Subject: Magnetic block robot for our construction range

Hello,

We make construction toys and want a small robot figure built of magnetic blocks, for children from three. They should pose it, pull it apart and rebuild it with no tools or batteries. It is the first of a series, and we expect 100,000 a year.

It should turn fully at the neck and waist, and also turn at shoulders and hips. The arms should swing from 45 degrees below level to straight overhead. Any head, arm or foot must fit at any joint place on the body. An arm held out level must stay there. The figure must stand on a 10 degree slope without toppling or folding. Lifted by its head, it must come up whole, yet no joint may need more than 6 N to pull apart.

Standing with its arms forward, it has to fit a window box 150 mm high, 100 wide and 100 deep inside. It should weigh no more than 150 g. We print the faces and markings ourselves.

It must meet EN 71-1. In particular, no block may fit the 31.7 mm small-parts cylinder, and no magnet may come free. The figure has to take 110 N pressed on its crown or on a heel, and each block 1 kg dropped on it from 100 mm. Parents will wash it in warm soapy water.

We are aiming at 2.50 euros ex works, magnets included and packing excluded. We have the usual toy factory: moulding hall, toolroom, printing, several ways of joining plastics, and assembly benches. Our regular suppliers cover stampings, springs, turned parts, castings, rubber, magnets and board.

Regards,
Product manager, construction toys

**Design reasoning**

The mass limit settles one thing at once. A foot that looks like a tracked base has an outline of about 2,370 mm². At 21.5 mm thick in solid ABS it would weigh 2,370 × 21.5 × 1.05 / 1,000,000 = 0.053 kg, so two feet alone would use 107 of the 150 g. The blocks have to be hollow, with walls near 1.5 mm, and hollow blocks also give the magnets somewhere to sit.

Turning at neck, waist, shoulders and hips makes seven blocks: head, torso, hip, two arms and two feet. The box sets their scale. Hip 44 mm, torso 56 and head 35 give 135 mm of height. Two limbs of 21.5 mm on a 37 mm barrel, with the joint gaps, give 80.6 mm of width.

**One joint for six places**

Since any limb must go anywhere, there is one joining face in two sexes. Head, arms, feet and the torso's waist carry a spigot 11 mm across and 0.8 high, inside a flat pad 15 mm across. The other seven places have a socket 11.4 mm across and 1.0 deep, in a flat land. The spigot centres the swivel and takes the shear. The pad carries the thrust, and its friction is the brake. Apart from the spigot, pad and land stand 0.2 and 0.1 mm above all else on their sides, so nothing else touches first.

Next, how hard must the joint pull? My design figure for the toy is 100 g. Block by block I estimate up to 111 g, and I use that heavier set for the loads. Above the hips there are about 79 g, or 0.77 N, with the centre some 51 mm above the hip axis and 4.6 mm ahead of it. On a 10 degree slope that asks 0.77 × (8.9 + 4.5) = 10.3 mN·m, or 5.2 at each hip. A 14 g arm asks less: even with all its mass at the hand's centre it is 0.137 N × 37 mm = 5.1 mN·m. Lifting a 150 g figure by the head asks at most 1.5 N.

Two neodymium discs of 8 × 3 mm, 2.3 mm apart, should pull a limb on with about 4.1 N, an estimate to be tested. The pad bears between radii of 6.0 and 7.5 mm, so it holds 0.3 × 4.1 × 6.75 = 8.3 mN·m. That covers both loads and stays under the 6 N limit.

The price aim makes me look at plain steel discs in the sockets, which would also remove any question of polarity. But steel gives at best what a mirrored magnet would at twice the gap. The pull falls from 4.1 to 3.6 N when the gap grows from 2.3 to 2.6 mm. Falling by the same share for every further 0.3 mm, it is about 1.5 N at 4.6 mm, which holds only 3 mN·m. The hips would fold on the slope, so both sides get magnets.

Polarity then has to be decided. A disc free to turn over would suit any partner, but it needs a cell as deep as its diagonal, 8.5 mm, and can then lie 5.5 mm too far back. I fix all the discs: north out of every spigot, south out of every socket. Every head, arm and foot then fits every socket. The cost is that two sockets repel, so the torso cannot be set neck down on the hip.

**Keeping the discs in**

A loose 8 mm magnet is the worst failure this toy can have. Screws add pieces and leave a way in for small fingers and water. Snap fits leave a gap. I weld each block shut with ultrasound, once round the rim and again round each magnet, so a rim that cracks away from a magnet does not free it. A ridge 0.4 mm high and 0.6 wide on a flat face melts into the joint. At this volume every shell is injection moulded in ABS, which is tough, welds cleanly and takes print.

The barrels could be parted across, as a pot with an end cap. The torso's three waist ribs and the side sockets would then be undercuts. Parted along the long axis, through the middle of all four joining faces, everything releases in a straight pull with no slide. The bearing rings have no draft, so blocks sit square. The seam runs down the sides, behind the limbs.

Limbs and head are a deep cup on a flat lid, with the seam 2.5 mm from the lid's rim. Two equal halves would put the seam round the middle of the visible edge. In the limbs the lid carries pad, spigot and magnet, all along its own pull. The head's neck axis lies across the pull, so its cup needs one slide. Its spigot is solid, which opens the gap between discs to 3.7 mm, so the head gets a larger disc of 10 × 5 mm for about 3.7 N. Panels for printing are sunk 0.5 mm inside a rim, out of the way of rubbing.

Cost also shapes the feet. Their outline is symmetric about the long axis, so one cup and one lid serve left and right, which saves two moulds. The bent arm cannot do that: turned over, its elbow points up. It stays handed. That makes 14 mouldings from 12 moulds, and 12 of the 13 magnets are alike.

**Where the blow goes**

A 1 kg weight from 100 mm brings about 1 J. I expect peaks of 2 to 3 kN, to be confirmed on samples. In a barrel, two bulkheads run from side seat to side seat, and the torso has two struts behind its spigot, so the rim weld is not peeled open. In a limb the spigot stands 1.0 mm proud of the rim, and a sleeve from the cup props it from behind. The foot's lid should be wide enough to give about that millimetre before the rim lands. The arm's shoulder lobe, 14.5 mm in radius, is too small for that. Six spokes run from its sleeve, and five of them reach the wall and carry the blow there. The sixth points into the elbow and stops short.

For the 110 N on the crown, the hip's lower land is level with the tracks, so the load goes straight down the body. On the neck ring it is 110 / 64 mm² = 1.7 MPa. On the heel, the two 1.5 mm side plates take it in their plane, at about 1 MPa on average across the heel.

**Putting it together**

Four discs go into the back shell of each barrel, then the front is welded on. The front's pins stand 6.5 mm proud and the discs about 4, so the pins find their tubes first. A limb's disc goes into its lid, the head's into its cup. Magnets in the loading nest throw out any disc that lies the wrong way round. There are no wires and no service: a broken block is replaced.

**Check against the brief**

- Box: met, at 135 high, 80.6 wide and 86 deep with the arms straight forward.
- Mass: met on estimate, 100 g by design and 111 g at the heavy estimate; weigh the first shots.
- Neck and waist: met, a full turn with the arms level.
- Hips: met, a full turn with the figure lifted and the arms level.
- Arm swing: met. With the torso facing forward, the hand goes about 67 degrees below level before it meets the foot. Foot, hand and its drop at 45 degrees take 42 + 11.8 + 26.2 = 80.0 mm, so the shoulder axis stands at 80.5 and the hand clears the foot at any turn of the waist. With the axis 4 mm lower and the waist turned a quarter, the foot would stop the hand near 40 degrees. Overhead, the arms stand 80.6 − 2 × 21.5 = 37.6 mm apart, so the head is 36 mm wide and they pass it. A head of 64 mm, wider than the torso, would stop the hand at about 50 degrees up. The narrow head leaves less face to print, and for an arm to pass it must be edge on or look within about 4 degrees of straight ahead: at 5 its corner is 18 × 0.996 + 10.75 × 0.087 = 18.9 mm out, and the arm starts at 18.8.
- Interchange of head, arms and feet: met at all seven sockets. The torso's waist end is a spigot, so it takes none of them. To ask the buyer: may that one end stay the exception?
- Level arm, slope, lift by the head and 6 N pull: met on estimated pulls, to be tested. I expect tipping at about 14 degrees forward. Held out by its tracks, the body slips once its centre is about 25 degrees off plumb above the hips, because two hips hold 16.6 mN·m and lying level asks 39. I accept that for a joint a small child can part.
- Small-parts cylinder: met; the second-longest side of every block is at least 35 mm.
- 110 N on crown and heel: to be tested.
- Rest of EN 71-1: not shown yet. Samples of every block must also go through its torque, tension and drop tests before release, and no magnet may come free.
- 1 kg impact and magnets kept in: missed for now, and to be tested as the blocks are strengthened, head first. Struck on the crown while standing on its spigot, it may crack its seam beside the neck, though the disc should stay in its slot. The barrels' welds come near their strength, and the foot's sleeve near its yield. Magnets depend on these, so the head needs struts from neck to crown, and the barrels' welded ribs and the foot's sleeve must be thickened until the peak measured on samples leaves a sound margin, as thicker parts give less and may raise it past 3 kN; that costs a few grams and may leave sink marks. The arm's spokes may also leave faint sink lines.
- Washing: to be tested for leaks.
- 2.50 euros: not costed; magnets, mouldings, welding and assembly must be priced before the moulds are ordered. The shared foot, the common disc and the absence of screws serve it.

**Open points**

The model that follows doesn't have this yet:

- Strength against the 1 kg blow: holds up release, for the magnets' sake.

design.py (build123d, millimetres) builds the pieces and their assembly, and ends with product, the parts list, where each made piece names the folder of its shop programs. Its other words: bodies: what moves as one, the first standing still; joins: how the copies of a body hold; joints: a tree, each at 0 in the pose drawn; stops: copies that meet at the end of a range; order: each copy with the way it comes from, and how far; show: about six seconds of the product at work; yearly: how many are made in a year; spec: the ratings, loads, sizes and flows of such a product.

FILE: design.py
"""Magnetic block robot toy: seven hollow ABS blocks, each welded shut, that swivel on one another under the pull of magnets."""
import math

from build123d import *

# The eyes, tracks, spanners and emblems are pad printed, and left off. The toy has no drive, board or cable.

WAIST_TURN = 7
NECK_TURN = -3
RIGHT_ARM_LIFT = 8
LEFT_ARM_LIFT = 21

# Moulding, all pieces
WALL = 1.5  # head, arms and feet
BARREL_WALL = 1.6  # hip and torso
RIB = 0.9  # at the tip
WELD_RIB = 1  # at the tip of a rib or sleeve that is welded
DRAFT = 1
RIB_DRAFT = 0.5
LEAST_CORNER = 0.9
ROOT_R = 0.4  # inside corners
LEAD_IN = 0.3
PLAY = 0.15  # a side, between the two mouldings of a block

# Ultrasonic weld: a ridge stands on a flat joint face and melts down wholly, so that a film of about 0.1 wets the joint from edge to edge.
# It runs unbroken round each block, and again round each magnet; no other faces meet and take the horn's force.
# Under the toy impact test (1 kg from 100 mm) a barrel's weld is pulled with 30 MPa at most, and a limb's sleeve is pressed onto its lid.
# The blocks are drawn shut and the ridges as moulded, so each lies in the face that it melts into
RIDGE_H = 0.4
RIDGE_W = 0.6
RIDGE_SLOPE = 30
RIDGE_AT = 0.8  # from the outside to the middle of the ridge
RING_AT = 0.65  # from a magnet's slot to the middle of the ridge round it
RIDGE_TIP = RIDGE_W - 2 * RIDGE_H * math.tan(math.radians(RIDGE_SLOPE))
RELIEF = 0.2  # keeps the mouths of the pin tubes off the seam

# Cross-shaped pins in tubes set the two mouldings of a block to each other
TUBE_BORE = 2.8
PIN_LENGTH = 3
BARREL_PIN_LENGTH = 6.5  # finds its tube 2 mm before the shell reaches the discs
BARREL_PIN_PLAY = 0.05  # a side; keeps the two halves of each seat level
BARREL_PIN = (10.5, 10)  # from the middle between the side seats; its mate lies opposite

# Neodymium discs, N38, nickel plated. None can turn over: north looks out of every spigot and south out of every socket.
MAGNET_D = 8
MAGNET_H = 3
HEAD_MAGNET_D = 10  # larger, since its pull has to cross the neck's solid spigot
HEAD_MAGNET_H = 5
MAGNET_EDGE = 0.2
MAGNET_SEAT_D = 8.2
MAGNET_END_PLAY = 0.3
MAGNET_SKIN = 0.9  # the wall over a limb's magnet
SEAM_SKIN = 1.2  # the wall over a magnet where the weld runs along it: barrels and head
POCKET = (MAGNET_D + 2 * PLAY, MAGNET_H + MAGNET_END_PLAY)  # a disc's slot in a barrel, across and along its axis
POCKET_SLOPE = 15  # of its lead-in
SLEEVE_BORE = 8.9  # the tube that shuts a limb's magnet in and props its spigot
SLEEVE_RIBS = 3  # they hold the magnet down
SLEEVE_RIB_W = 1.5

# The joining face of the series: any spigot seats in any socket. A limb is pulled on with 4.1 N, the head with 3.7 N and the torso with 3.6 N.
# The pad's friction then holds 8.3 mN m at a limb, and 7.3 at the waist. A level arm asks 1.8 mN m, the body on a slope of 10 degrees
# 5.2 mN m of each hip, and the figure lifted by its head 1 N. Held out by its tracks, the body slips from a lean of 25 degrees.
PAD_D = 15  # thrust ring
PAD_H = 0.2  # above all else on that side of its block
SPIGOT_D = 11
SPIGOT_H = 0.8
SOCKET_D = 11.4
SOCKET_DEPTH = 1
SEAT_D = 16  # the flat land round each socket
SEAT_H = 0.1  # above all else on that side of its barrel
SEAT_SLOPE = 15
SIDE_SEAT_W = 9  # on a barrel's side the land is this wide, and ramps down into the round
SIDE_SEAT_RAMP = 30

# Barrels
BARREL_R = 18.5
COLLAR_R = 26.5 / 2
CORNER_R = 2
END_R = 1.5
END_TRIM = 0.2  # what the drafted end face takes off the rounded edge
HIP_H = 44
HIP_COLLAR_R = 14
HIP_COLLAR_H = 4
HIP_BARREL = (9.5, 30.5)  # from, to
HIP_HOLLOW = (27, 43, -14)  # the hollow sweep of the cone: centre and radius
HIP_TOP_R = 12
TORSO_H = 56
TORSO_BARREL = (19, 47)  # from, to
NECK_H = 4.5
BELLOWS_R = 14  # the ribbed waist
BELLOWS_CREST = 3
BELLOWS_GROOVE = 0.5
BELLOWS_PITCH = 5
BELLOWS_COUNT = 3
BELLOWS_FIRST = BELLOWS_CREST - END_TRIM

# Axes
SHOULDER_UP = 36.5  # above the waist; a hand 45 degrees below level then clears the feet at any turn of the waist
NECK_Z = HIP_H + TORSO_H
SEAT_X = BARREL_R + SEAT_H
LIMB_X = SEAT_X + PAD_H
END_WALL = SOCKET_DEPTH + SEAM_SKIN
ROOM_X = SEAT_X - END_WALL

# Head, arms and feet: a deep cup on a flat lid, each with a rim round a sunk panel. z = 0 is the lid's rim.
THICK = 21.5
SEAM = 2.5
SEAM_BEVEL = 0.15
EDGE_R = 1
RIM_W = 1.5
PANEL_DEPTH = 0.5
PANEL_SLOPE = 25
LIP_H = 2
LIP_W = 1.1
LIP_DRAFT = 3
LID_INSIDE = PANEL_DEPTH + WALL
CUP_FLOOR = THICK - PANEL_DEPTH - WALL
LIMB_MAGNET_Z = MAGNET_SKIN - SPIGOT_H - PAD_H

# Outlines: circles (x, y, radius) that the edge runs round, anticlockwise; a negative radius is a hollow. The joint's axis is at x = 0.
SHOULDER = (0, 0, 14.5)
CROOK = (-20.5, -3, -4.5)
HAND = (-37, 0, 23.5 / 2)
WRIST = (-35, -17, -5)
ELBOW = (-17, -23, 2)
ARM = [SHOULDER, CROOK, HAND, WRIST, ELBOW]
ARM_PINS = [HAND[:2], (-16, -16)]
# Spokes from an arm's sleeve to its wall take a blow on the spigot, which would else dish the lid in the small lobe and peel both its welds.
SPOKES = 6
SPOKE_START = -9  # degrees; one spoke then meets each of the lobe's two straight flanks
SPOKE_FROM = (SLEEVE_BORE + WELD_RIB) / 2
SPOKE_TO = SHOULDER[2] - WALL / 2
SPOKE_RIDGE = 7  # the length of its weld ridge
SPOKE_CORNER_R = 0.5  # up the wall and the sleeve

HEEL = (16.5, 0, 21)
NOSE = (-16.5, 0, 16.5)
FOOT = [HEEL, NOSE]
FOOT_PINS = [NOSE[:2], (22, 0)]
FOOT_TILT = math.degrees(math.asin((HEEL[2] - NOSE[2]) / (HEEL[0] - NOSE[0])))  # the track lies flat on the table from heel to nose
FOOT_Z = HEEL[2] - HEEL[0] * math.sin(math.radians(FOOT_TILT))

JAW = (9, 6.5 + PAD_H, 6.5)
CHEEK = (36, 10.5, -20)
TEMPLE = (7.5, 23, 10.5)  # the widest place, 18 from the middle, so that raised arms pass the head
BROW = (11, 32, 3)
DIP = (0, 42, -11)
HEAD = [JAW, CHEEK, TEMPLE, BROW, DIP, *[(-x, y, r) for x, y, r in (BROW, TEMPLE, CHEEK, JAW)]]
HEAD_PINS = [(-11, 19), (11, 19)]
SLOT_W = 10.4  # at the seam
SLOT_H = 5.5  # at the seam
SLOT_Y = PAD_H + SEAM_SKIN

# Half sections of the barrels, in the same way, from the lower end up
HIP = [
    (HIP_COLLAR_R - END_R, END_R - END_TRIM, END_R),
    (HIP_COLLAR_R + END_R, HIP_COLLAR_H - END_R / 2, -END_R),
    (BARREL_R - CORNER_R, HIP_BARREL[0], CORNER_R),
    (BARREL_R - CORNER_R, HIP_BARREL[1], CORNER_R),
    HIP_HOLLOW,
    (HIP_TOP_R - END_R, HIP_H + END_TRIM - END_R, END_R),
]
TORSO = [
    *[
        circle
        for k in range(BELLOWS_COUNT)
        for circle in (
            (BELLOWS_R - BELLOWS_CREST, BELLOWS_FIRST + k * BELLOWS_PITCH, BELLOWS_CREST),
            (COLLAR_R + BELLOWS_GROOVE, BELLOWS_FIRST + (k + 0.5) * BELLOWS_PITCH, -BELLOWS_GROOVE),
        )
    ],
    (BARREL_R - CORNER_R, TORSO_BARREL[0], CORNER_R),
    (BARREL_R - CORNER_R, TORSO_BARREL[1], CORNER_R),
    (COLLAR_R + END_R, TORSO_H - NECK_H, -END_R),
    (COLLAR_R - END_R, TORSO_H + END_TRIM - END_R, END_R),
]


def lean(height, angle=DRAFT):
    """How far a drafted wall moves in over its height."""
    return height * math.tan(math.radians(angle))


def mirrored(circles):
    return [(-x, y, r) for x, y, r in reversed(circles)]


def outline(circles, inset=0.0, z=0.0):
    """The face inside the arcs and tangents round the circles, drawn in by inset, at height z."""
    rounds = [(Vector(x, y), r) for x, y, r in circles]
    normals = [
        (b - a).normalized().rotate(Axis.Z, -math.degrees(math.acos((ra - rb) / (b - a).length)))
        for (a, ra), (b, rb) in zip(rounds, rounds[1:] + rounds[:1])
    ]
    arcs = []
    for (centre, r), before, after in zip(rounds, normals[-1:] + normals[:-1], normals):
        radius = max(r - inset, LEAST_CORNER) if r > 0 else r - inset
        centre -= (before + after) * ((radius - r + inset) / (1 + before.dot(after)))
        arcs.append((centre + before * radius, centre + after * radius, before.rotate(Axis.Z, 90)))
    with BuildSketch(Plane.XY.offset(z), mode=Mode.PRIVATE) as face:
        with BuildLine():
            for (start, end, way), following in zip(arcs, arcs[1:] + arcs[:1]):
                TangentArc(start, end, tangent=way)
                Line(end, following[0])
        make_face()
    return face.sketch


def edges_at(part, z):
    """The edges that lie level at height z."""
    return part.edges().filter_by_position(Axis.Z, z - 0.01, z + 0.01).filter_by(lambda edge: edge.bounding_box().size.Z < 0.01)


def turned(*points):
    """A solid of revolution about z, from the (radius, z) corners of its side."""
    with BuildPart(mode=Mode.PRIVATE) as solid:
        with BuildSketch(Plane.XZ):
            Polygon((0, points[0][1]), *points, (0, points[-1][1]), align=None)
        revolve(axis=Axis.Z)
    return solid.part


def tube(length):
    """A tube from its mouth at z = 0 up to its root: the socket of a pin."""
    bore, flare = TUBE_BORE / 2, lean(length, RIB_DRAFT)
    with BuildPart(mode=Mode.PRIVATE) as part:
        with BuildSketch(Plane.XZ):
            Polygon((bore, LEAD_IN), (bore + LEAD_IN, 0), (bore + RIB, 0), (bore + RIB + flare, length), (bore - flare, length), align=None)
        revolve(axis=Axis.Z)
    return part.part


def pin(length, proud=PIN_LENGTH, play=PLAY):
    """A cross-shaped pin from its root at z = 0 up to its tip, which stands proud of the seam."""
    tip, web = TUBE_BORE / 2 - play - lean(proud, RIB_DRAFT), RIB + 2 * lean(length, RIB_DRAFT)
    with BuildPart(mode=Mode.PRIVATE) as part:
        with BuildSketch():
            Rectangle(2 * TUBE_BORE, web)
            Rectangle(web, 2 * TUBE_BORE)
        extrude(amount=length, taper=RIB_DRAFT)
        add(turned((tip + lean(length, RIB_DRAFT), 0), (tip, length - 2 * LEAD_IN), (tip - LEAD_IN, length)), mode=Mode.INTERSECT)
    return part.part


def ridge(root, fields, z):
    """A weld ridge that hangs from a joint face at height z. root: its outer edge there; fields: what its tip encloses."""
    with BuildPart(mode=Mode.PRIVATE) as part:
        extrude(Pos(0, 0, z) * root, RIDGE_H, dir=(0, 0, -1), taper=RIDGE_SLOPE)
        extrude(Pos(0, 0, z - RIDGE_H) * fields, RIDGE_H, dir=(0, 0, 1), taper=RIDGE_SLOPE, mode=Mode.SUBTRACT)
    return part.part


def sleeve():
    """The tube in a limb's cup that is welded to the lid round the magnet. It carries a blow on the spigot through to the cup's floor."""
    bore, flare, stop = SLEEVE_BORE / 2, lean(CUP_FLOOR - SEAM, RIB_DRAFT), LIMB_MAGNET_Z + MAGNET_H + MAGNET_END_PLAY
    middle = bore + WELD_RIB / 2
    with BuildPart(mode=Mode.PRIVATE) as part:
        with BuildSketch(Plane.XZ):
            Polygon((bore, SEAM), (bore + WELD_RIB, SEAM), (bore + WELD_RIB + flare, CUP_FLOOR), (bore - flare, CUP_FLOOR), align=None)
            with Locations((middle, SEAM)):
                Polygon((RIDGE_W / 2, 0), (-RIDGE_W / 2, 0), (-RIDGE_TIP / 2, -RIDGE_H), (RIDGE_TIP / 2, -RIDGE_H), align=None)
        revolve(axis=Axis.Z)
        with BuildSketch(Plane.XY.offset(CUP_FLOOR)):
            with PolarLocations(middle, SLEEVE_RIBS):
                Rectangle(SLEEVE_RIB_W + WELD_RIB / 2, RIB + 2 * flare, align=(Align.MAX, Align.CENTER))
        extrude(amount=stop - CUP_FLOOR, taper=RIB_DRAFT)
    return part.part


def spokes(margin, z, size=(SPOKE_TO - SPOKE_FROM, RIB)):
    """The outlines of an arm's spokes at their tips, or of what has another size on them, grown by margin, at height z."""
    with BuildSketch(Plane.XY.offset(z), mode=Mode.PRIVATE) as plan:
        with PolarLocations((SPOKE_FROM + SPOKE_TO) / 2, SPOKES, SPOKE_START):
            Rectangle(*grown(size, margin))
    return plan.sketch


def spigot(pad_h):
    """The male joining face: the pad's thrust ring at z = 0, the spigot below it, the pad's root at pad_h."""
    return turned(
        (SPIGOT_D / 2 - LEAD_IN, -SPIGOT_H),
        (SPIGOT_D / 2, LEAD_IN - SPIGOT_H),
        (SPIGOT_D / 2, 0),
        (PAD_D / 2, 0),
        (PAD_D / 2 + lean(pad_h), pad_h),
    )


def seat(ramped):
    """The land of the female joining face, with its top at z = 0."""
    with BuildPart(mode=Mode.PRIVATE) as part:
        add(turned((SEAT_D / 2 + lean(END_WALL, SEAT_SLOPE), -END_WALL), (SEAT_D / 2, 0)))
        if ramped:
            with BuildSketch(Plane.XZ):
                Trapezoid(SIDE_SEAT_W + 2 * lean(END_WALL, 90 - SIDE_SEAT_RAMP), END_WALL, SIDE_SEAT_RAMP, align=(Align.CENTER, Align.MAX))
            extrude(amount=SEAT_D, both=True, mode=Mode.INTERSECT)
    return part.part


def socket(reach):
    """The room of the female joining face: its seat at z = 0, the socket below it, and the way in up to reach."""
    bore, mouth = SOCKET_D / 2, SOCKET_D / 2 + 2 * LEAD_IN
    return turned((bore, -SOCKET_DEPTH), (bore, -LEAD_IN), (mouth, LEAD_IN), (mouth, reach))


def cup(circles, pins, joint=True, spoked=False):
    """A deep cup with a sunk panel, a weld ridge on its rim, two pin sockets and the sleeve round the lid's magnet."""
    with BuildPart() as part:
        extrude(outline(circles, 0, SEAM), THICK - SEAM, taper=DRAFT)
        fillet(part.edges().group_by(Axis.Z)[-1], EDGE_R)
        chamfer(part.edges().group_by(Axis.Z)[0], SEAM_BEVEL)
        extrude(outline(circles, lean(THICK - SEAM) + RIM_W, THICK), -PANEL_DEPTH, taper=PANEL_SLOPE, mode=Mode.SUBTRACT)
        fillet(edges_at(part, THICK - PANEL_DEPTH), ROOT_R)
        # Inside
        extrude(outline(circles, WALL, SEAM), CUP_FLOOR - SEAM, taper=DRAFT, mode=Mode.SUBTRACT)
        add(ridge(outline(circles, RIDGE_AT - RIDGE_W / 2), outline(circles, RIDGE_AT + RIDGE_TIP / 2), SEAM))
        pin_socket = tube(CUP_FLOOR - SEAM - RELIEF)
        with Locations(*[(x, y, SEAM + RELIEF) for x, y in pins]):
            add(pin_socket)
        if spoked:
            # The sleeve, with its ribs turned between the spokes; the spokes, as high as the seam, and a ridge on each
            add(Rot(0, 0, SPOKE_START + 180 / SPOKES) * sleeve())
            extrude(spokes(lean(CUP_FLOOR - SEAM, RIB_DRAFT), CUP_FLOOR), SEAM - CUP_FLOOR, taper=RIB_DRAFT)
            fillet(part.edges(Select.NEW).filter_by(lambda edge: edge.bounding_box().size.Z > THICK / 2), SPOKE_CORNER_R)
            extrude(spokes(0, SEAM, (SPOKE_RIDGE, RIDGE_W)), -RIDGE_H, taper=RIDGE_SLOPE)
        fillet(edges_at(part, CUP_FLOOR).filter_by(lambda edge: math.hypot(edge.center().X, edge.center().Y) > SPOKE_FROM), ROOT_R)
        if joint and not spoked:
            add(sleeve())
    return part.part


def lid(circles, pins, joint=True):
    """A flat lid with a sunk panel, a weld land, a lip, two pins, and the joining face with its magnet seat."""
    with BuildPart() as part:
        extrude(outline(circles, 0, SEAM), -SEAM, taper=DRAFT)
        fillet(part.edges().group_by(Axis.Z)[0], EDGE_R)
        extrude(outline(circles, RIM_W), PANEL_DEPTH, taper=PANEL_SLOPE, mode=Mode.SUBTRACT)
        fillet(edges_at(part, PANEL_DEPTH), ROOT_R)
        # Inside; the gap beside the lip takes the weld's flash
        extrude(outline(circles, WALL + PLAY, SEAM), LIP_H, taper=LIP_DRAFT)
        extrude(outline(circles, WALL + PLAY + LIP_W, SEAM + LIP_H), LID_INSIDE - SEAM - LIP_H, taper=DRAFT, mode=Mode.SUBTRACT)
        floor = part.faces().filter_by(Plane.XY).filter_by_position(Axis.Z, LID_INSIDE - 0.01, LID_INSIDE + 0.01).sort_by(SortBy.AREA)[-1]
        fillet(floor.edges(), ROOT_R)
        short_pin = pin(SEAM - LID_INSIDE + PIN_LENGTH)
        with Locations(*[(x, y, LID_INSIDE) for x, y in pins]):
            add(short_pin)
        if joint:
            # Pad and spigot, the collar that the cup's sleeve is welded to, and the magnet's seat
            add(Pos(0, 0, -PAD_H) * spigot(PANEL_DEPTH + PAD_H))
            bore, collar = MAGNET_SEAT_D / 2, SLEEVE_BORE / 2 + WELD_RIB + PLAY
            add(turned((collar + SEAM - LID_INSIDE, LID_INSIDE), (collar, SEAM)))
            add(turned((bore, LIMB_MAGNET_Z), (bore, SEAM - LEAD_IN), (bore + LEAD_IN, SEAM)), mode=Mode.SUBTRACT)
    return part.part


def make_left_arm_cup():
    return cup(ARM, ARM_PINS, spoked=True)


def make_left_arm_lid():
    plate = lid(ARM, ARM_PINS)
    with BuildPart() as part:
        add(plate)
        # The lip gives way to six lands, which the cup's spokes are welded to
        extrude(spokes(SPOKE_CORNER_R + lean(LIP_H, LIP_DRAFT), SEAM + LIP_H), -LIP_H, taper=LIP_DRAFT, mode=Mode.SUBTRACT)
        extrude(spokes(PLAY, LID_INSIDE), SEAM - LID_INSIDE, taper=LIP_DRAFT)
    return part.part


def make_right_arm_cup():
    return mirror(make_left_arm_cup(), Plane.YZ)


def make_right_arm_lid():
    return mirror(make_left_arm_lid(), Plane.YZ)


def make_foot_cup():
    """The foot is symmetric about its long axis, so one cup and one lid serve both sides."""
    return cup(FOOT, FOOT_PINS)


def make_foot_lid():
    return lid(FOOT, FOOT_PINS)


def head_slot(margin, low, z=0.0):
    """The outline of the head magnet's slot, grown by margin at its sides and top, from y = low, at height z."""
    with BuildSketch(Plane.XY.offset(z), mode=Mode.PRIVATE) as slot:
        with Locations((0, low)):
            Rectangle(SLOT_W + 2 * margin, SLOT_Y + SLOT_H + margin - low, align=(Align.CENTER, Align.MIN))
    return slot.sketch


def make_head_cup():
    shell = cup(HEAD, HEAD_PINS, joint=False)
    stop, rim_ridge = (THICK + HEAD_MAGNET_D + MAGNET_END_PLAY) / 2, PAD_H + RIDGE_AT
    with BuildPart() as part:
        add(shell)
        # Neck pad and spigot
        add(Pos(0, 0, THICK / 2) * Rot(-90, 0, 0) * spigot(WALL / 2))
        # Housing of the magnet on the bottom wall, as high as the seam, with a ridge that closes on the rim's
        extrude(head_slot(WELD_RIB + lean(CUP_FLOOR - SEAM, RIB_DRAFT), SLOT_Y, CUP_FLOOR), SEAM - CUP_FLOOR, taper=RIB_DRAFT)
        add(ridge(head_slot(RING_AT + RIDGE_W / 2, rim_ridge - RIDGE_W / 2), head_slot(RING_AT - RIDGE_TIP / 2, rim_ridge + RIDGE_TIP / 2), SEAM))
        # Its slot, open toward the lid, with a lead-in and a rib that stops the magnet on the neck's axis
        extrude(head_slot(0, SLOT_Y, SEAM), CUP_FLOOR - SEAM, taper=RIB_DRAFT, mode=Mode.SUBTRACT)
        extrude(head_slot(LEAD_IN, SLOT_Y, SEAM), WALL, taper=POCKET_SLOPE, mode=Mode.SUBTRACT)
        with BuildSketch(Plane.XY.offset(CUP_FLOOR)):
            with Locations((0, SLOT_Y + SLOT_H / 2)):
                Rectangle(RIB + 2 * lean(CUP_FLOOR - stop), SLOT_H + RIB / 2)
        extrude(amount=stop - CUP_FLOOR, taper=DRAFT)
    return part.part


def make_head_lid():
    # The back of the head, with a rim like the face's
    plate = lid(HEAD, HEAD_PINS, joint=False)
    tip = (THICK - HEAD_MAGNET_D - MAGNET_END_PLAY) / 2
    with BuildPart() as part:
        add(plate)
        # The lip gives way to a land, which the magnet's housing is welded to
        extrude(head_slot(WELD_RIB + 2 * PLAY + lean(LIP_H, LIP_DRAFT), SLOT_Y, SEAM + LIP_H), -LIP_H, taper=LIP_DRAFT, mode=Mode.SUBTRACT)
        extrude(head_slot(WELD_RIB + PLAY, SLOT_Y, LID_INSIDE), SEAM - LID_INSIDE, taper=LIP_DRAFT)
        # The rib that shuts the magnet's slot
        with BuildSketch(Plane.XY.offset(SEAM)):
            with Locations((0, SLOT_Y + SLOT_H / 2)):
                Rectangle(LIP_W, SLOT_H - WALL)
        extrude(amount=tip - SEAM, taper=DRAFT)
    return part.part


def on_seam(at, axis):
    """The place of a joining face that the seam halves; its z is the axis."""
    return Location(Plane((*at, 0), (0, 0, -1), axis))


def seats(height, side_y, male_end):
    """The places of a barrel's female joining faces: both sides, the upper end, and the lower end unless that is male."""
    places = [on_seam((SEAT_X, side_y), (1, 0, 0)), on_seam((-SEAT_X, side_y), (-1, 0, 0)), on_seam((0, height), (0, 1, 0))]
    return places if male_end else [*places, on_seam((0, 0), (0, -1, 0))]


def barrel_sockets(height, side_y, male_end, reach=BARREL_R):
    """The rooms of the sockets. Each dips, so that its floor, which bears nothing, has draft."""
    return [place * Rot(0, RIB_DRAFT, 0) * socket(reach) for place in seats(height, side_y, male_end)]


def pockets(height, side_y, male_end):
    """The middles of a barrel's four magnet slots on its seam, each with its y outward: below, above, and at the sides."""
    lowest, half = SEAM_SKIN - SPIGOT_H if male_end else END_WALL, POCKET[1] / 2
    return [
        Pos(0, lowest + half) * Rot(0, 0, 180),
        Pos(0, height - END_WALL - half),
        Pos(ROOM_X - half, side_y) * Rot(0, 0, -90),
        Pos(half - ROOM_X, side_y) * Rot(0, 0, 90),
    ]


def grown(size, margin):
    return [side + 2 * margin for side in size]


def half_round(circles, inset):
    """Half of a barrel, drawn in by inset: its axis is y, and it lies above z = 0."""
    section = outline(circles + mirrored(circles), inset)
    with BuildPart(mode=Mode.PRIVATE) as part:
        with BuildSketch() as half:
            add(section)
            split(bisect_by=Plane.YZ, keep=Keep.BOTTOM)
        revolve(half.sketch, Axis.Y, 180)
    return part.part


def barrel_fields(height, side_y, male_end, near, far):
    """What a barrel's ribs enclose on its seam. They lie from near to far off the slots: a wall round each slot,
    two bulkheads from side seat to side seat, and two struts behind a spigot. These take a blow, which would else peel the rim's weld."""
    with BuildSketch(mode=Mode.PRIVATE) as fields:
        with Locations((0, height / 2)):
            Rectangle(*grown((2 * ROOM_X, height - 2 * END_WALL), near))
        with Locations((0, side_y)), GridLocations(0, POCKET[0] + near + far, 1, 2):
            Rectangle(3 * BARREL_R, far - near, mode=Mode.SUBTRACT)
        if male_end:
            with GridLocations(POCKET[0] + near + far, 0, 2, 1):
                Rectangle(far - near, side_y - POCKET[0] / 2 - far, align=(Align.CENTER, Align.MIN), mode=Mode.SUBTRACT)
        with Locations(*pockets(height, side_y, male_end)):
            Rectangle(*grown(POCKET, far), mode=Mode.SUBTRACT)
            Rectangle(*grown(POCKET, near))
    return fields.sketch


def barrel_room(circles, height, side_y, male_end):
    """The hollow of a half shell: its bays, and four slots, each with a lead-in and a rib that stops its disc half way in."""
    slots = pockets(height, side_y, male_end)
    with BuildPart(mode=Mode.PRIVATE) as room:
        with BuildSketch() as plan:
            add(barrel_fields(height, side_y, male_end, 0, WELD_RIB))
            fillet(plan.vertices(), ROOT_R)
        extrude(amount=BARREL_R, taper=RIB_DRAFT)
        with BuildSketch():
            with Locations((0, height / 2)):
                Rectangle(3 * BARREL_R, height - 2 * END_WALL)
        extrude(amount=BARREL_R, taper=RIB_DRAFT, mode=Mode.INTERSECT)
        add(half_round(circles, BARREL_WALL), mode=Mode.INTERSECT)
        with BuildSketch(Plane.XY.offset(BARREL_R)):
            with Locations(*slots):
                Rectangle(RIB + 2 * lean(BARREL_R - POCKET[0] / 2, RIB_DRAFT), POCKET[1] + WELD_RIB)
        extrude(amount=POCKET[0] / 2 - BARREL_R, taper=RIB_DRAFT, mode=Mode.SUBTRACT)
        with BuildSketch():
            with Locations(*slots):
                RectangleRounded(*grown(POCKET, LEAD_IN), ROOT_R + LEAD_IN)
        extrude(amount=WALL, taper=POCKET_SLOPE)
    return room.part


def barrel_posts(circles, side_y, front):
    """The pins of a front shell or the tubes of a back shell, which grow from the inside of its wall in two opposite bays."""
    across, along = BARREL_PIN
    if front:
        post = Pos(0, 0, BARREL_R) * Rot(180, 0, 0) * pin(BARREL_R + BARREL_PIN_LENGTH, BARREL_PIN_LENGTH, BARREL_PIN_PLAY)
    else:
        post = Pos(0, 0, RELIEF) * tube(BARREL_R)
    with BuildPart(mode=Mode.PRIVATE) as part:
        with Locations(*[(way * (across if front else -across), side_y + way * along) for way in (1, -1)]):
            add(post)
        within = outline(circles + mirrored(circles), BARREL_WALL / 2)
        revolve(split(within, Plane.YZ, mode=Mode.PRIVATE), Axis.Y, mode=Mode.INTERSECT)
    return part.part


def barrel_ridges(circles, height, side_y, male_end):
    """The weld ridges of a front shell: all round the wall and behind each socket, round each slot, and along every rib."""
    section, slots, near = circles + mirrored(circles), pockets(height, side_y, male_end), RING_AT - RIDGE_TIP / 2
    with BuildSketch(mode=Mode.PRIVATE) as root:
        with Locations((0, height / 2)):
            Rectangle(*grown((2 * ROOM_X, height - 2 * END_WALL), RING_AT + RIDGE_W / 2))
        add(outline(section, RIDGE_AT - RIDGE_W / 2), mode=Mode.INTERSECT)
        with Locations(*slots):
            Rectangle(*grown(POCKET, RING_AT + RIDGE_W / 2))
    with BuildSketch(mode=Mode.PRIVATE) as fields:
        add(barrel_fields(height, side_y, male_end, near, near + RIDGE_TIP))
        add(outline(section, RIDGE_AT + RIDGE_TIP / 2), mode=Mode.INTERSECT)
        with Locations(*slots):
            Rectangle(*grown(POCKET, near))
    return ridge(root.sketch, fields.sketch, 0)


def barrel_shell(circles, height, side_y, front, male_end=False):
    """Half of a barrel, parted through all four joining faces. The front has the pins and weld ridges, the back the pins' sockets."""
    low = PAD_H if male_end else SEAT_H
    left, right, *ends = seats(height, side_y, male_end)
    with BuildPart() as part:
        add(half_round(circles, 0))
        with BuildSketch():
            with Locations((0, low)):
                Rectangle(3 * BARREL_R, height - SEAT_H - low, align=(Align.CENTER, Align.MIN))
        extrude(amount=2 * BARREL_R, taper=RIB_DRAFT, mode=Mode.INTERSECT)
        # Joining faces. Only the narrow rings that bear have no draft, so that no block rocks; they shrink clear of the cavity
        add([place * seat(ramped=True) for place in (left, right)])
        add([place * seat(ramped=False) for place in ends])
        add(barrel_sockets(height, side_y, male_end), mode=Mode.SUBTRACT)
        if male_end:
            waist = on_seam((0, 0), (0, 1, 0))
            add(waist * spigot(WALL / 2))
            tip = waist * Pos(0, 0, -SPIGOT_H) * Rot(0, RIB_DRAFT, 0)
            split(bisect_by=Plane(tip))
            add(tip * turned((MAGNET_SEAT_D / 2, SEAM_SKIN), (MAGNET_SEAT_D / 2, SEAM_SKIN + MAGNET_H)), mode=Mode.SUBTRACT)
        split(bisect_by=Plane.XY)
        # Inside
        add(barrel_room(circles, height, side_y, male_end), mode=Mode.SUBTRACT)
        add(barrel_posts(circles, side_y, front))
        if front:
            add(barrel_ridges(circles, height, side_y, male_end))
    return part.part


def make_hip_front():
    return barrel_shell(HIP, HIP_H, FOOT_Z, front=True)


def make_hip_back():
    return barrel_shell(HIP, HIP_H, FOOT_Z, front=False)


def make_torso_front():
    return barrel_shell(TORSO, TORSO_H, SHOULDER_UP, front=True, male_end=True)


def make_torso_back():
    return barrel_shell(TORSO, TORSO_H, SHOULDER_UP, front=False, male_end=True)


def make_magnet(across=MAGNET_D, thick=MAGNET_H):
    with BuildPart() as part:
        Cylinder(across / 2, thick, align=(Align.CENTER, Align.CENTER, Align.MIN))
        chamfer(part.edges().filter_by(GeomType.CIRCLE), MAGNET_EDGE)
    return part.part


# Places of the blocks. The robot looks toward -y, and +x is its left.
UPRIGHT = Rot(90, 0, 0)
ABOUT_FACE = Rot(0, 0, 180)
TO_LEFT = Location(Plane((0, 0, 0), (0, 1, 0), (1, 0, 0)))
TO_RIGHT = ABOUT_FACE * TO_LEFT
TORSO_AT = Pos(0, 0, HIP_H) * Rot(0, 0, WAIST_TURN)
HEAD_AT = Pos(0, 0, NECK_Z) * Rot(0, 0, WAIST_TURN + NECK_TURN) * Pos(0, THICK / 2, 0) * UPRIGHT
LEFT_ARM_AT = TORSO_AT * Pos(LIMB_X, 0, SHOULDER_UP) * Rot(-LEFT_ARM_LIFT, 0, 0) * TO_LEFT
RIGHT_ARM_AT = TORSO_AT * Pos(-LIMB_X, 0, SHOULDER_UP) * Rot(-RIGHT_ARM_LIFT, 0, 0) * TO_RIGHT
LEFT_FOOT_AT = Pos(LIMB_X, 0, FOOT_Z) * Rot(FOOT_TILT, 0, 0) * TO_LEFT
RIGHT_FOOT_AT = Pos(-LIMB_X, 0, FOOT_Z) * Rot(FOOT_TILT + 180, 0, 0) * TO_RIGHT  # the same block, turned over
IN_LIMB = Pos(0, 0, LIMB_MAGNET_Z)
IN_HEAD = Pos(0, SLOT_Y + lean(THICK / 2 - SEAM, RIB_DRAFT), THICK / 2) * Rot(-90 - RIB_DRAFT, 0, 0)
IN_POCKET = Pos(0, POCKET[1] / 2 - lean(MAGNET_D / 2, RIB_DRAFT), 0) * UPRIGHT  # drawn against its skin
HIP_DISCS = [UPRIGHT * slot * IN_POCKET for slot in pockets(HIP_H, FOOT_Z, male_end=False)]
TORSO_DISCS = [TORSO_AT * UPRIGHT * slot * IN_POCKET for slot in pockets(TORSO_H, SHOULDER_UP, male_end=True)]

if __name__ == "__main__":
    magnet, foot_cup, foot_lid = make_magnet(), make_foot_cup(), make_foot_lid()
    assembly = Compound(children=[
        ABOUT_FACE * UPRIGHT * make_hip_back(),  # Hip back-1
        UPRIGHT * make_hip_front(),  # Hip front-1
        TORSO_AT * ABOUT_FACE * UPRIGHT * make_torso_back(),  # Torso back-1
        TORSO_AT * UPRIGHT * make_torso_front(),  # Torso front-1
        HEAD_AT * make_head_cup(),  # Head cup-1
        HEAD_AT * make_head_lid(),  # Head lid-1
        LEFT_ARM_AT * make_left_arm_cup(),  # Left arm cup-1
        LEFT_ARM_AT * make_left_arm_lid(),  # Left arm lid-1
        RIGHT_ARM_AT * make_right_arm_cup(),  # Right arm cup-1
        RIGHT_ARM_AT * make_right_arm_lid(),  # Right arm lid-1
        *[place * foot_cup for place in (LEFT_FOOT_AT, RIGHT_FOOT_AT)],  # Foot cup
        *[place * foot_lid for place in (LEFT_FOOT_AT, RIGHT_FOOT_AT)],  # Foot lid
        *[place * IN_LIMB * magnet for place in (LEFT_FOOT_AT, RIGHT_FOOT_AT, LEFT_ARM_AT, RIGHT_ARM_AT)],  # Fixed magnet
        *[place * magnet for place in HIP_DISCS + TORSO_DISCS],  # Fixed magnet
        HEAD_AT * IN_HEAD * make_magnet(HEAD_MAGNET_D, HEAD_MAGNET_H),  # Head magnet-1
    ])

WHITE, BROWN, BLACK = "#f1efea plastic", "#4b332c plastic", "#18181a plastic"
MOULDINGS = {
    "Hip back": WHITE, "Hip front": WHITE, "Torso back": BROWN, "Torso front": BROWN, "Head cup": WHITE, "Head lid": WHITE,
    "Left arm cup": BROWN, "Left arm lid": BROWN, "Right arm cup": BROWN, "Right arm lid": BROWN, "Foot cup": BLACK, "Foot lid": BLACK,
}

# Each block: the moulding that takes the magnets, these magnets, the moulding that shuts it, and the way they go in.
# Magnets in the loading nest, one behind each place, hold the discs in their seats and throw out any that lies the wrong way round.
BLOCKS = {
    "hip": ("Hip back-1", [f"Fixed magnet-{k}" for k in (5, 6, 7, 8)], "Hip front-1", UPRIGHT),
    "torso": ("Torso back-1", [f"Fixed magnet-{k}" for k in (9, 10, 11, 12)], "Torso front-1", TORSO_AT * UPRIGHT),
    "left foot": ("Foot lid-1", ["Fixed magnet-1"], "Foot cup-1", LEFT_FOOT_AT),
    "right foot": ("Foot lid-2", ["Fixed magnet-2"], "Foot cup-2", RIGHT_FOOT_AT),
    "left arm": ("Left arm lid-1", ["Fixed magnet-3"], "Left arm cup-1", LEFT_ARM_AT),
    "right arm": ("Right arm lid-1", ["Fixed magnet-4"], "Right arm cup-1", RIGHT_ARM_AT),
    "head": ("Head cup-1", ["Head magnet-1"], "Head lid-1", HEAD_AT * Rot(180, 0, 0)),
}


def way(place):
    """The direction in which a placed piece's z points."""
    return list(place.z_axis.direction)


def block_steps(name):
    first, magnets, last, place = BLOCKS[name]
    return [{"put": [first]}, {"put": magnets, "from": way(place), "travel": THICK}, {"put": [last], "from": way(place), "travel": THICK}]


def limb_joint(name, on, moves, place, axis, faces, swing, **more):
    """A limb turns on its pad, and pulls off along the same axis."""
    off = [0, PULL_OFF] if place.z_axis.direction.dot(Vector(axis)) > 0 else [-PULL_OFF, 0]
    return {"name": name, "type": "turn-slide", "on": on, "moves": moves, "at": list(place.position), "axis": list(axis),
            "range": {"turn": swing, "slide": off}, "comes_out": True,
            "holds_by": faces, **more}  # the magnets press these faces together, not a spring or screw


def stacked_joint(name, on, moves, z, faces):
    """Waist and neck turn all round, and lift off against the magnets."""
    return {"name": name, "type": "hinge", "on": on, "moves": moves, "at": [0, 0, z], "axis": UP,
            "lifts_off": True, "holds_by": faces}  # the magnets keep it on and press these faces, more than its weight does


UP = [0, 0, 1]
PULL_OFF = 20  # by then the magnets have let go
ALL_ROUND = [-180, 180]
# A shoulder has no stop of its own. The hand swings over, past the head, from the foot's nose to its heel.
LEFT_SWING, RIGHT_SWING = [-86.4, 209.0], [-76.9, 219.6]

product = {
    "name": "Magnetic block robot toy",
    "yearly": 100000,
    "pieces": {
        **{name: {"folder": name.lower().replace(" ", "_"), "material": "ABS", "finish": finish} for name, finish in MOULDINGS.items()},
        "Fixed magnet": {"bought": f"MAGNET {MAGNET_D}x{MAGNET_H}"},  # north outward in the limbs and the torso's waist, south in the seven sockets
        "Head magnet": {"bought": f"MAGNET {HEAD_MAGNET_D}x{HEAD_MAGNET_H}"},  # north pole outward
    },
    "bodies": {name: [first, *magnets, last] for name, (first, magnets, last, _) in BLOCKS.items()},
    "joins": [[first, last, "weld"] for first, _, last, _ in BLOCKS.values()],  # ultrasonic; the horn bears on the lid, or follows the barrel's front
    "joints": [
        limb_joint("left hip", "hip", "left foot", LEFT_FOOT_AT, (1, 0, 0), ["Foot lid-1", "Hip front-1"], ALL_ROUND, lifted=True),
        limb_joint("right hip", "hip", "right foot", RIGHT_FOOT_AT, (1, 0, 0), ["Foot lid-2", "Hip front-1"], ALL_ROUND, lifted=True),
        stacked_joint("waist", "hip", "torso", HIP_H, ["Torso front-1", "Hip front-1"]),
        limb_joint("left shoulder", "torso", "left arm", LEFT_ARM_AT, way(RIGHT_ARM_AT), ["Left arm lid-1", "Torso front-1"], LEFT_SWING),
        limb_joint("right shoulder", "torso", "right arm", RIGHT_ARM_AT, way(RIGHT_ARM_AT), ["Right arm lid-1", "Torso front-1"], RIGHT_SWING),
        stacked_joint("neck", "torso", "head", NECK_Z, ["Head cup-1", "Torso front-1"]),
    ],
    "stops": [
        {"joint": "left shoulder.turn", "at": LEFT_SWING[0], "between": ["Left arm cup-1", "Foot cup-1"]},
        {"joint": "left shoulder.turn", "at": LEFT_SWING[1], "between": ["Left arm cup-1", "Foot lid-1"]},
        {"joint": "right shoulder.turn", "at": RIGHT_SWING[0], "between": ["Right arm cup-1", "Foot lid-2"]},
        {"joint": "right shoulder.turn", "at": RIGHT_SWING[1], "between": ["Right arm lid-1", "Foot cup-2"]},
    ],
    "order": [
        *block_steps("hip"),
        *[
            step
            for name, side in (("left foot", way(LEFT_FOOT_AT)), ("right foot", way(RIGHT_FOOT_AT)), ("torso", UP), ("left arm", way(LEFT_ARM_AT)), ("right arm", way(RIGHT_ARM_AT)), ("head", UP))
            for step in ({"group": name, "steps": block_steps(name)}, {"put": [f"@{name}"], "from": side, "travel": PULL_OFF})
        ],
    ],
    "show": [
        {"move": {"waist": -30, "neck": -20, "left shoulder.turn": -50, "right shoulder.turn": 35, "left hip.turn": 9, "right hip.turn": 9}, "seconds": 1},
        {"move": {"waist": 0, "neck": 0, "left shoulder.turn": 0, "right shoulder.turn": 0, "left hip.turn": 0, "right hip.turn": 0}, "seconds": 0.8},
        {"move": {"left shoulder.turn": 150, "right shoulder.turn": 80}, "seconds": 1},
        {"move": {"left shoulder.turn": 0, "right shoulder.turn": 0}, "seconds": 0.9},
        {"move": {"neck": 360}, "seconds": 1.2},
        {"move": {"left shoulder.slide": -PULL_OFF, "right shoulder.slide": PULL_OFF}, "seconds": 0.5},
        {"move": {"left shoulder.slide": 0, "right shoulder.slide": 0}, "seconds": 0.4},
    ],
    "spec": {
        "grams": 100,
        "size": [None, None, 135],
        "use": "toy",
        "loads": [  # the compression test of EN 71-1: on the crown, and on the heel, which stands on the table
            {"on": "Head cup-1", "newtons": 110, "way": [0, 0, -1]},
            {"on": "Foot cup-1", "newtons": 110, "way": [0, 0, -1], "at": [LIMB_X + THICK / 2, HEEL[0], 2 * HEEL[2]]},
        ],
    },
}
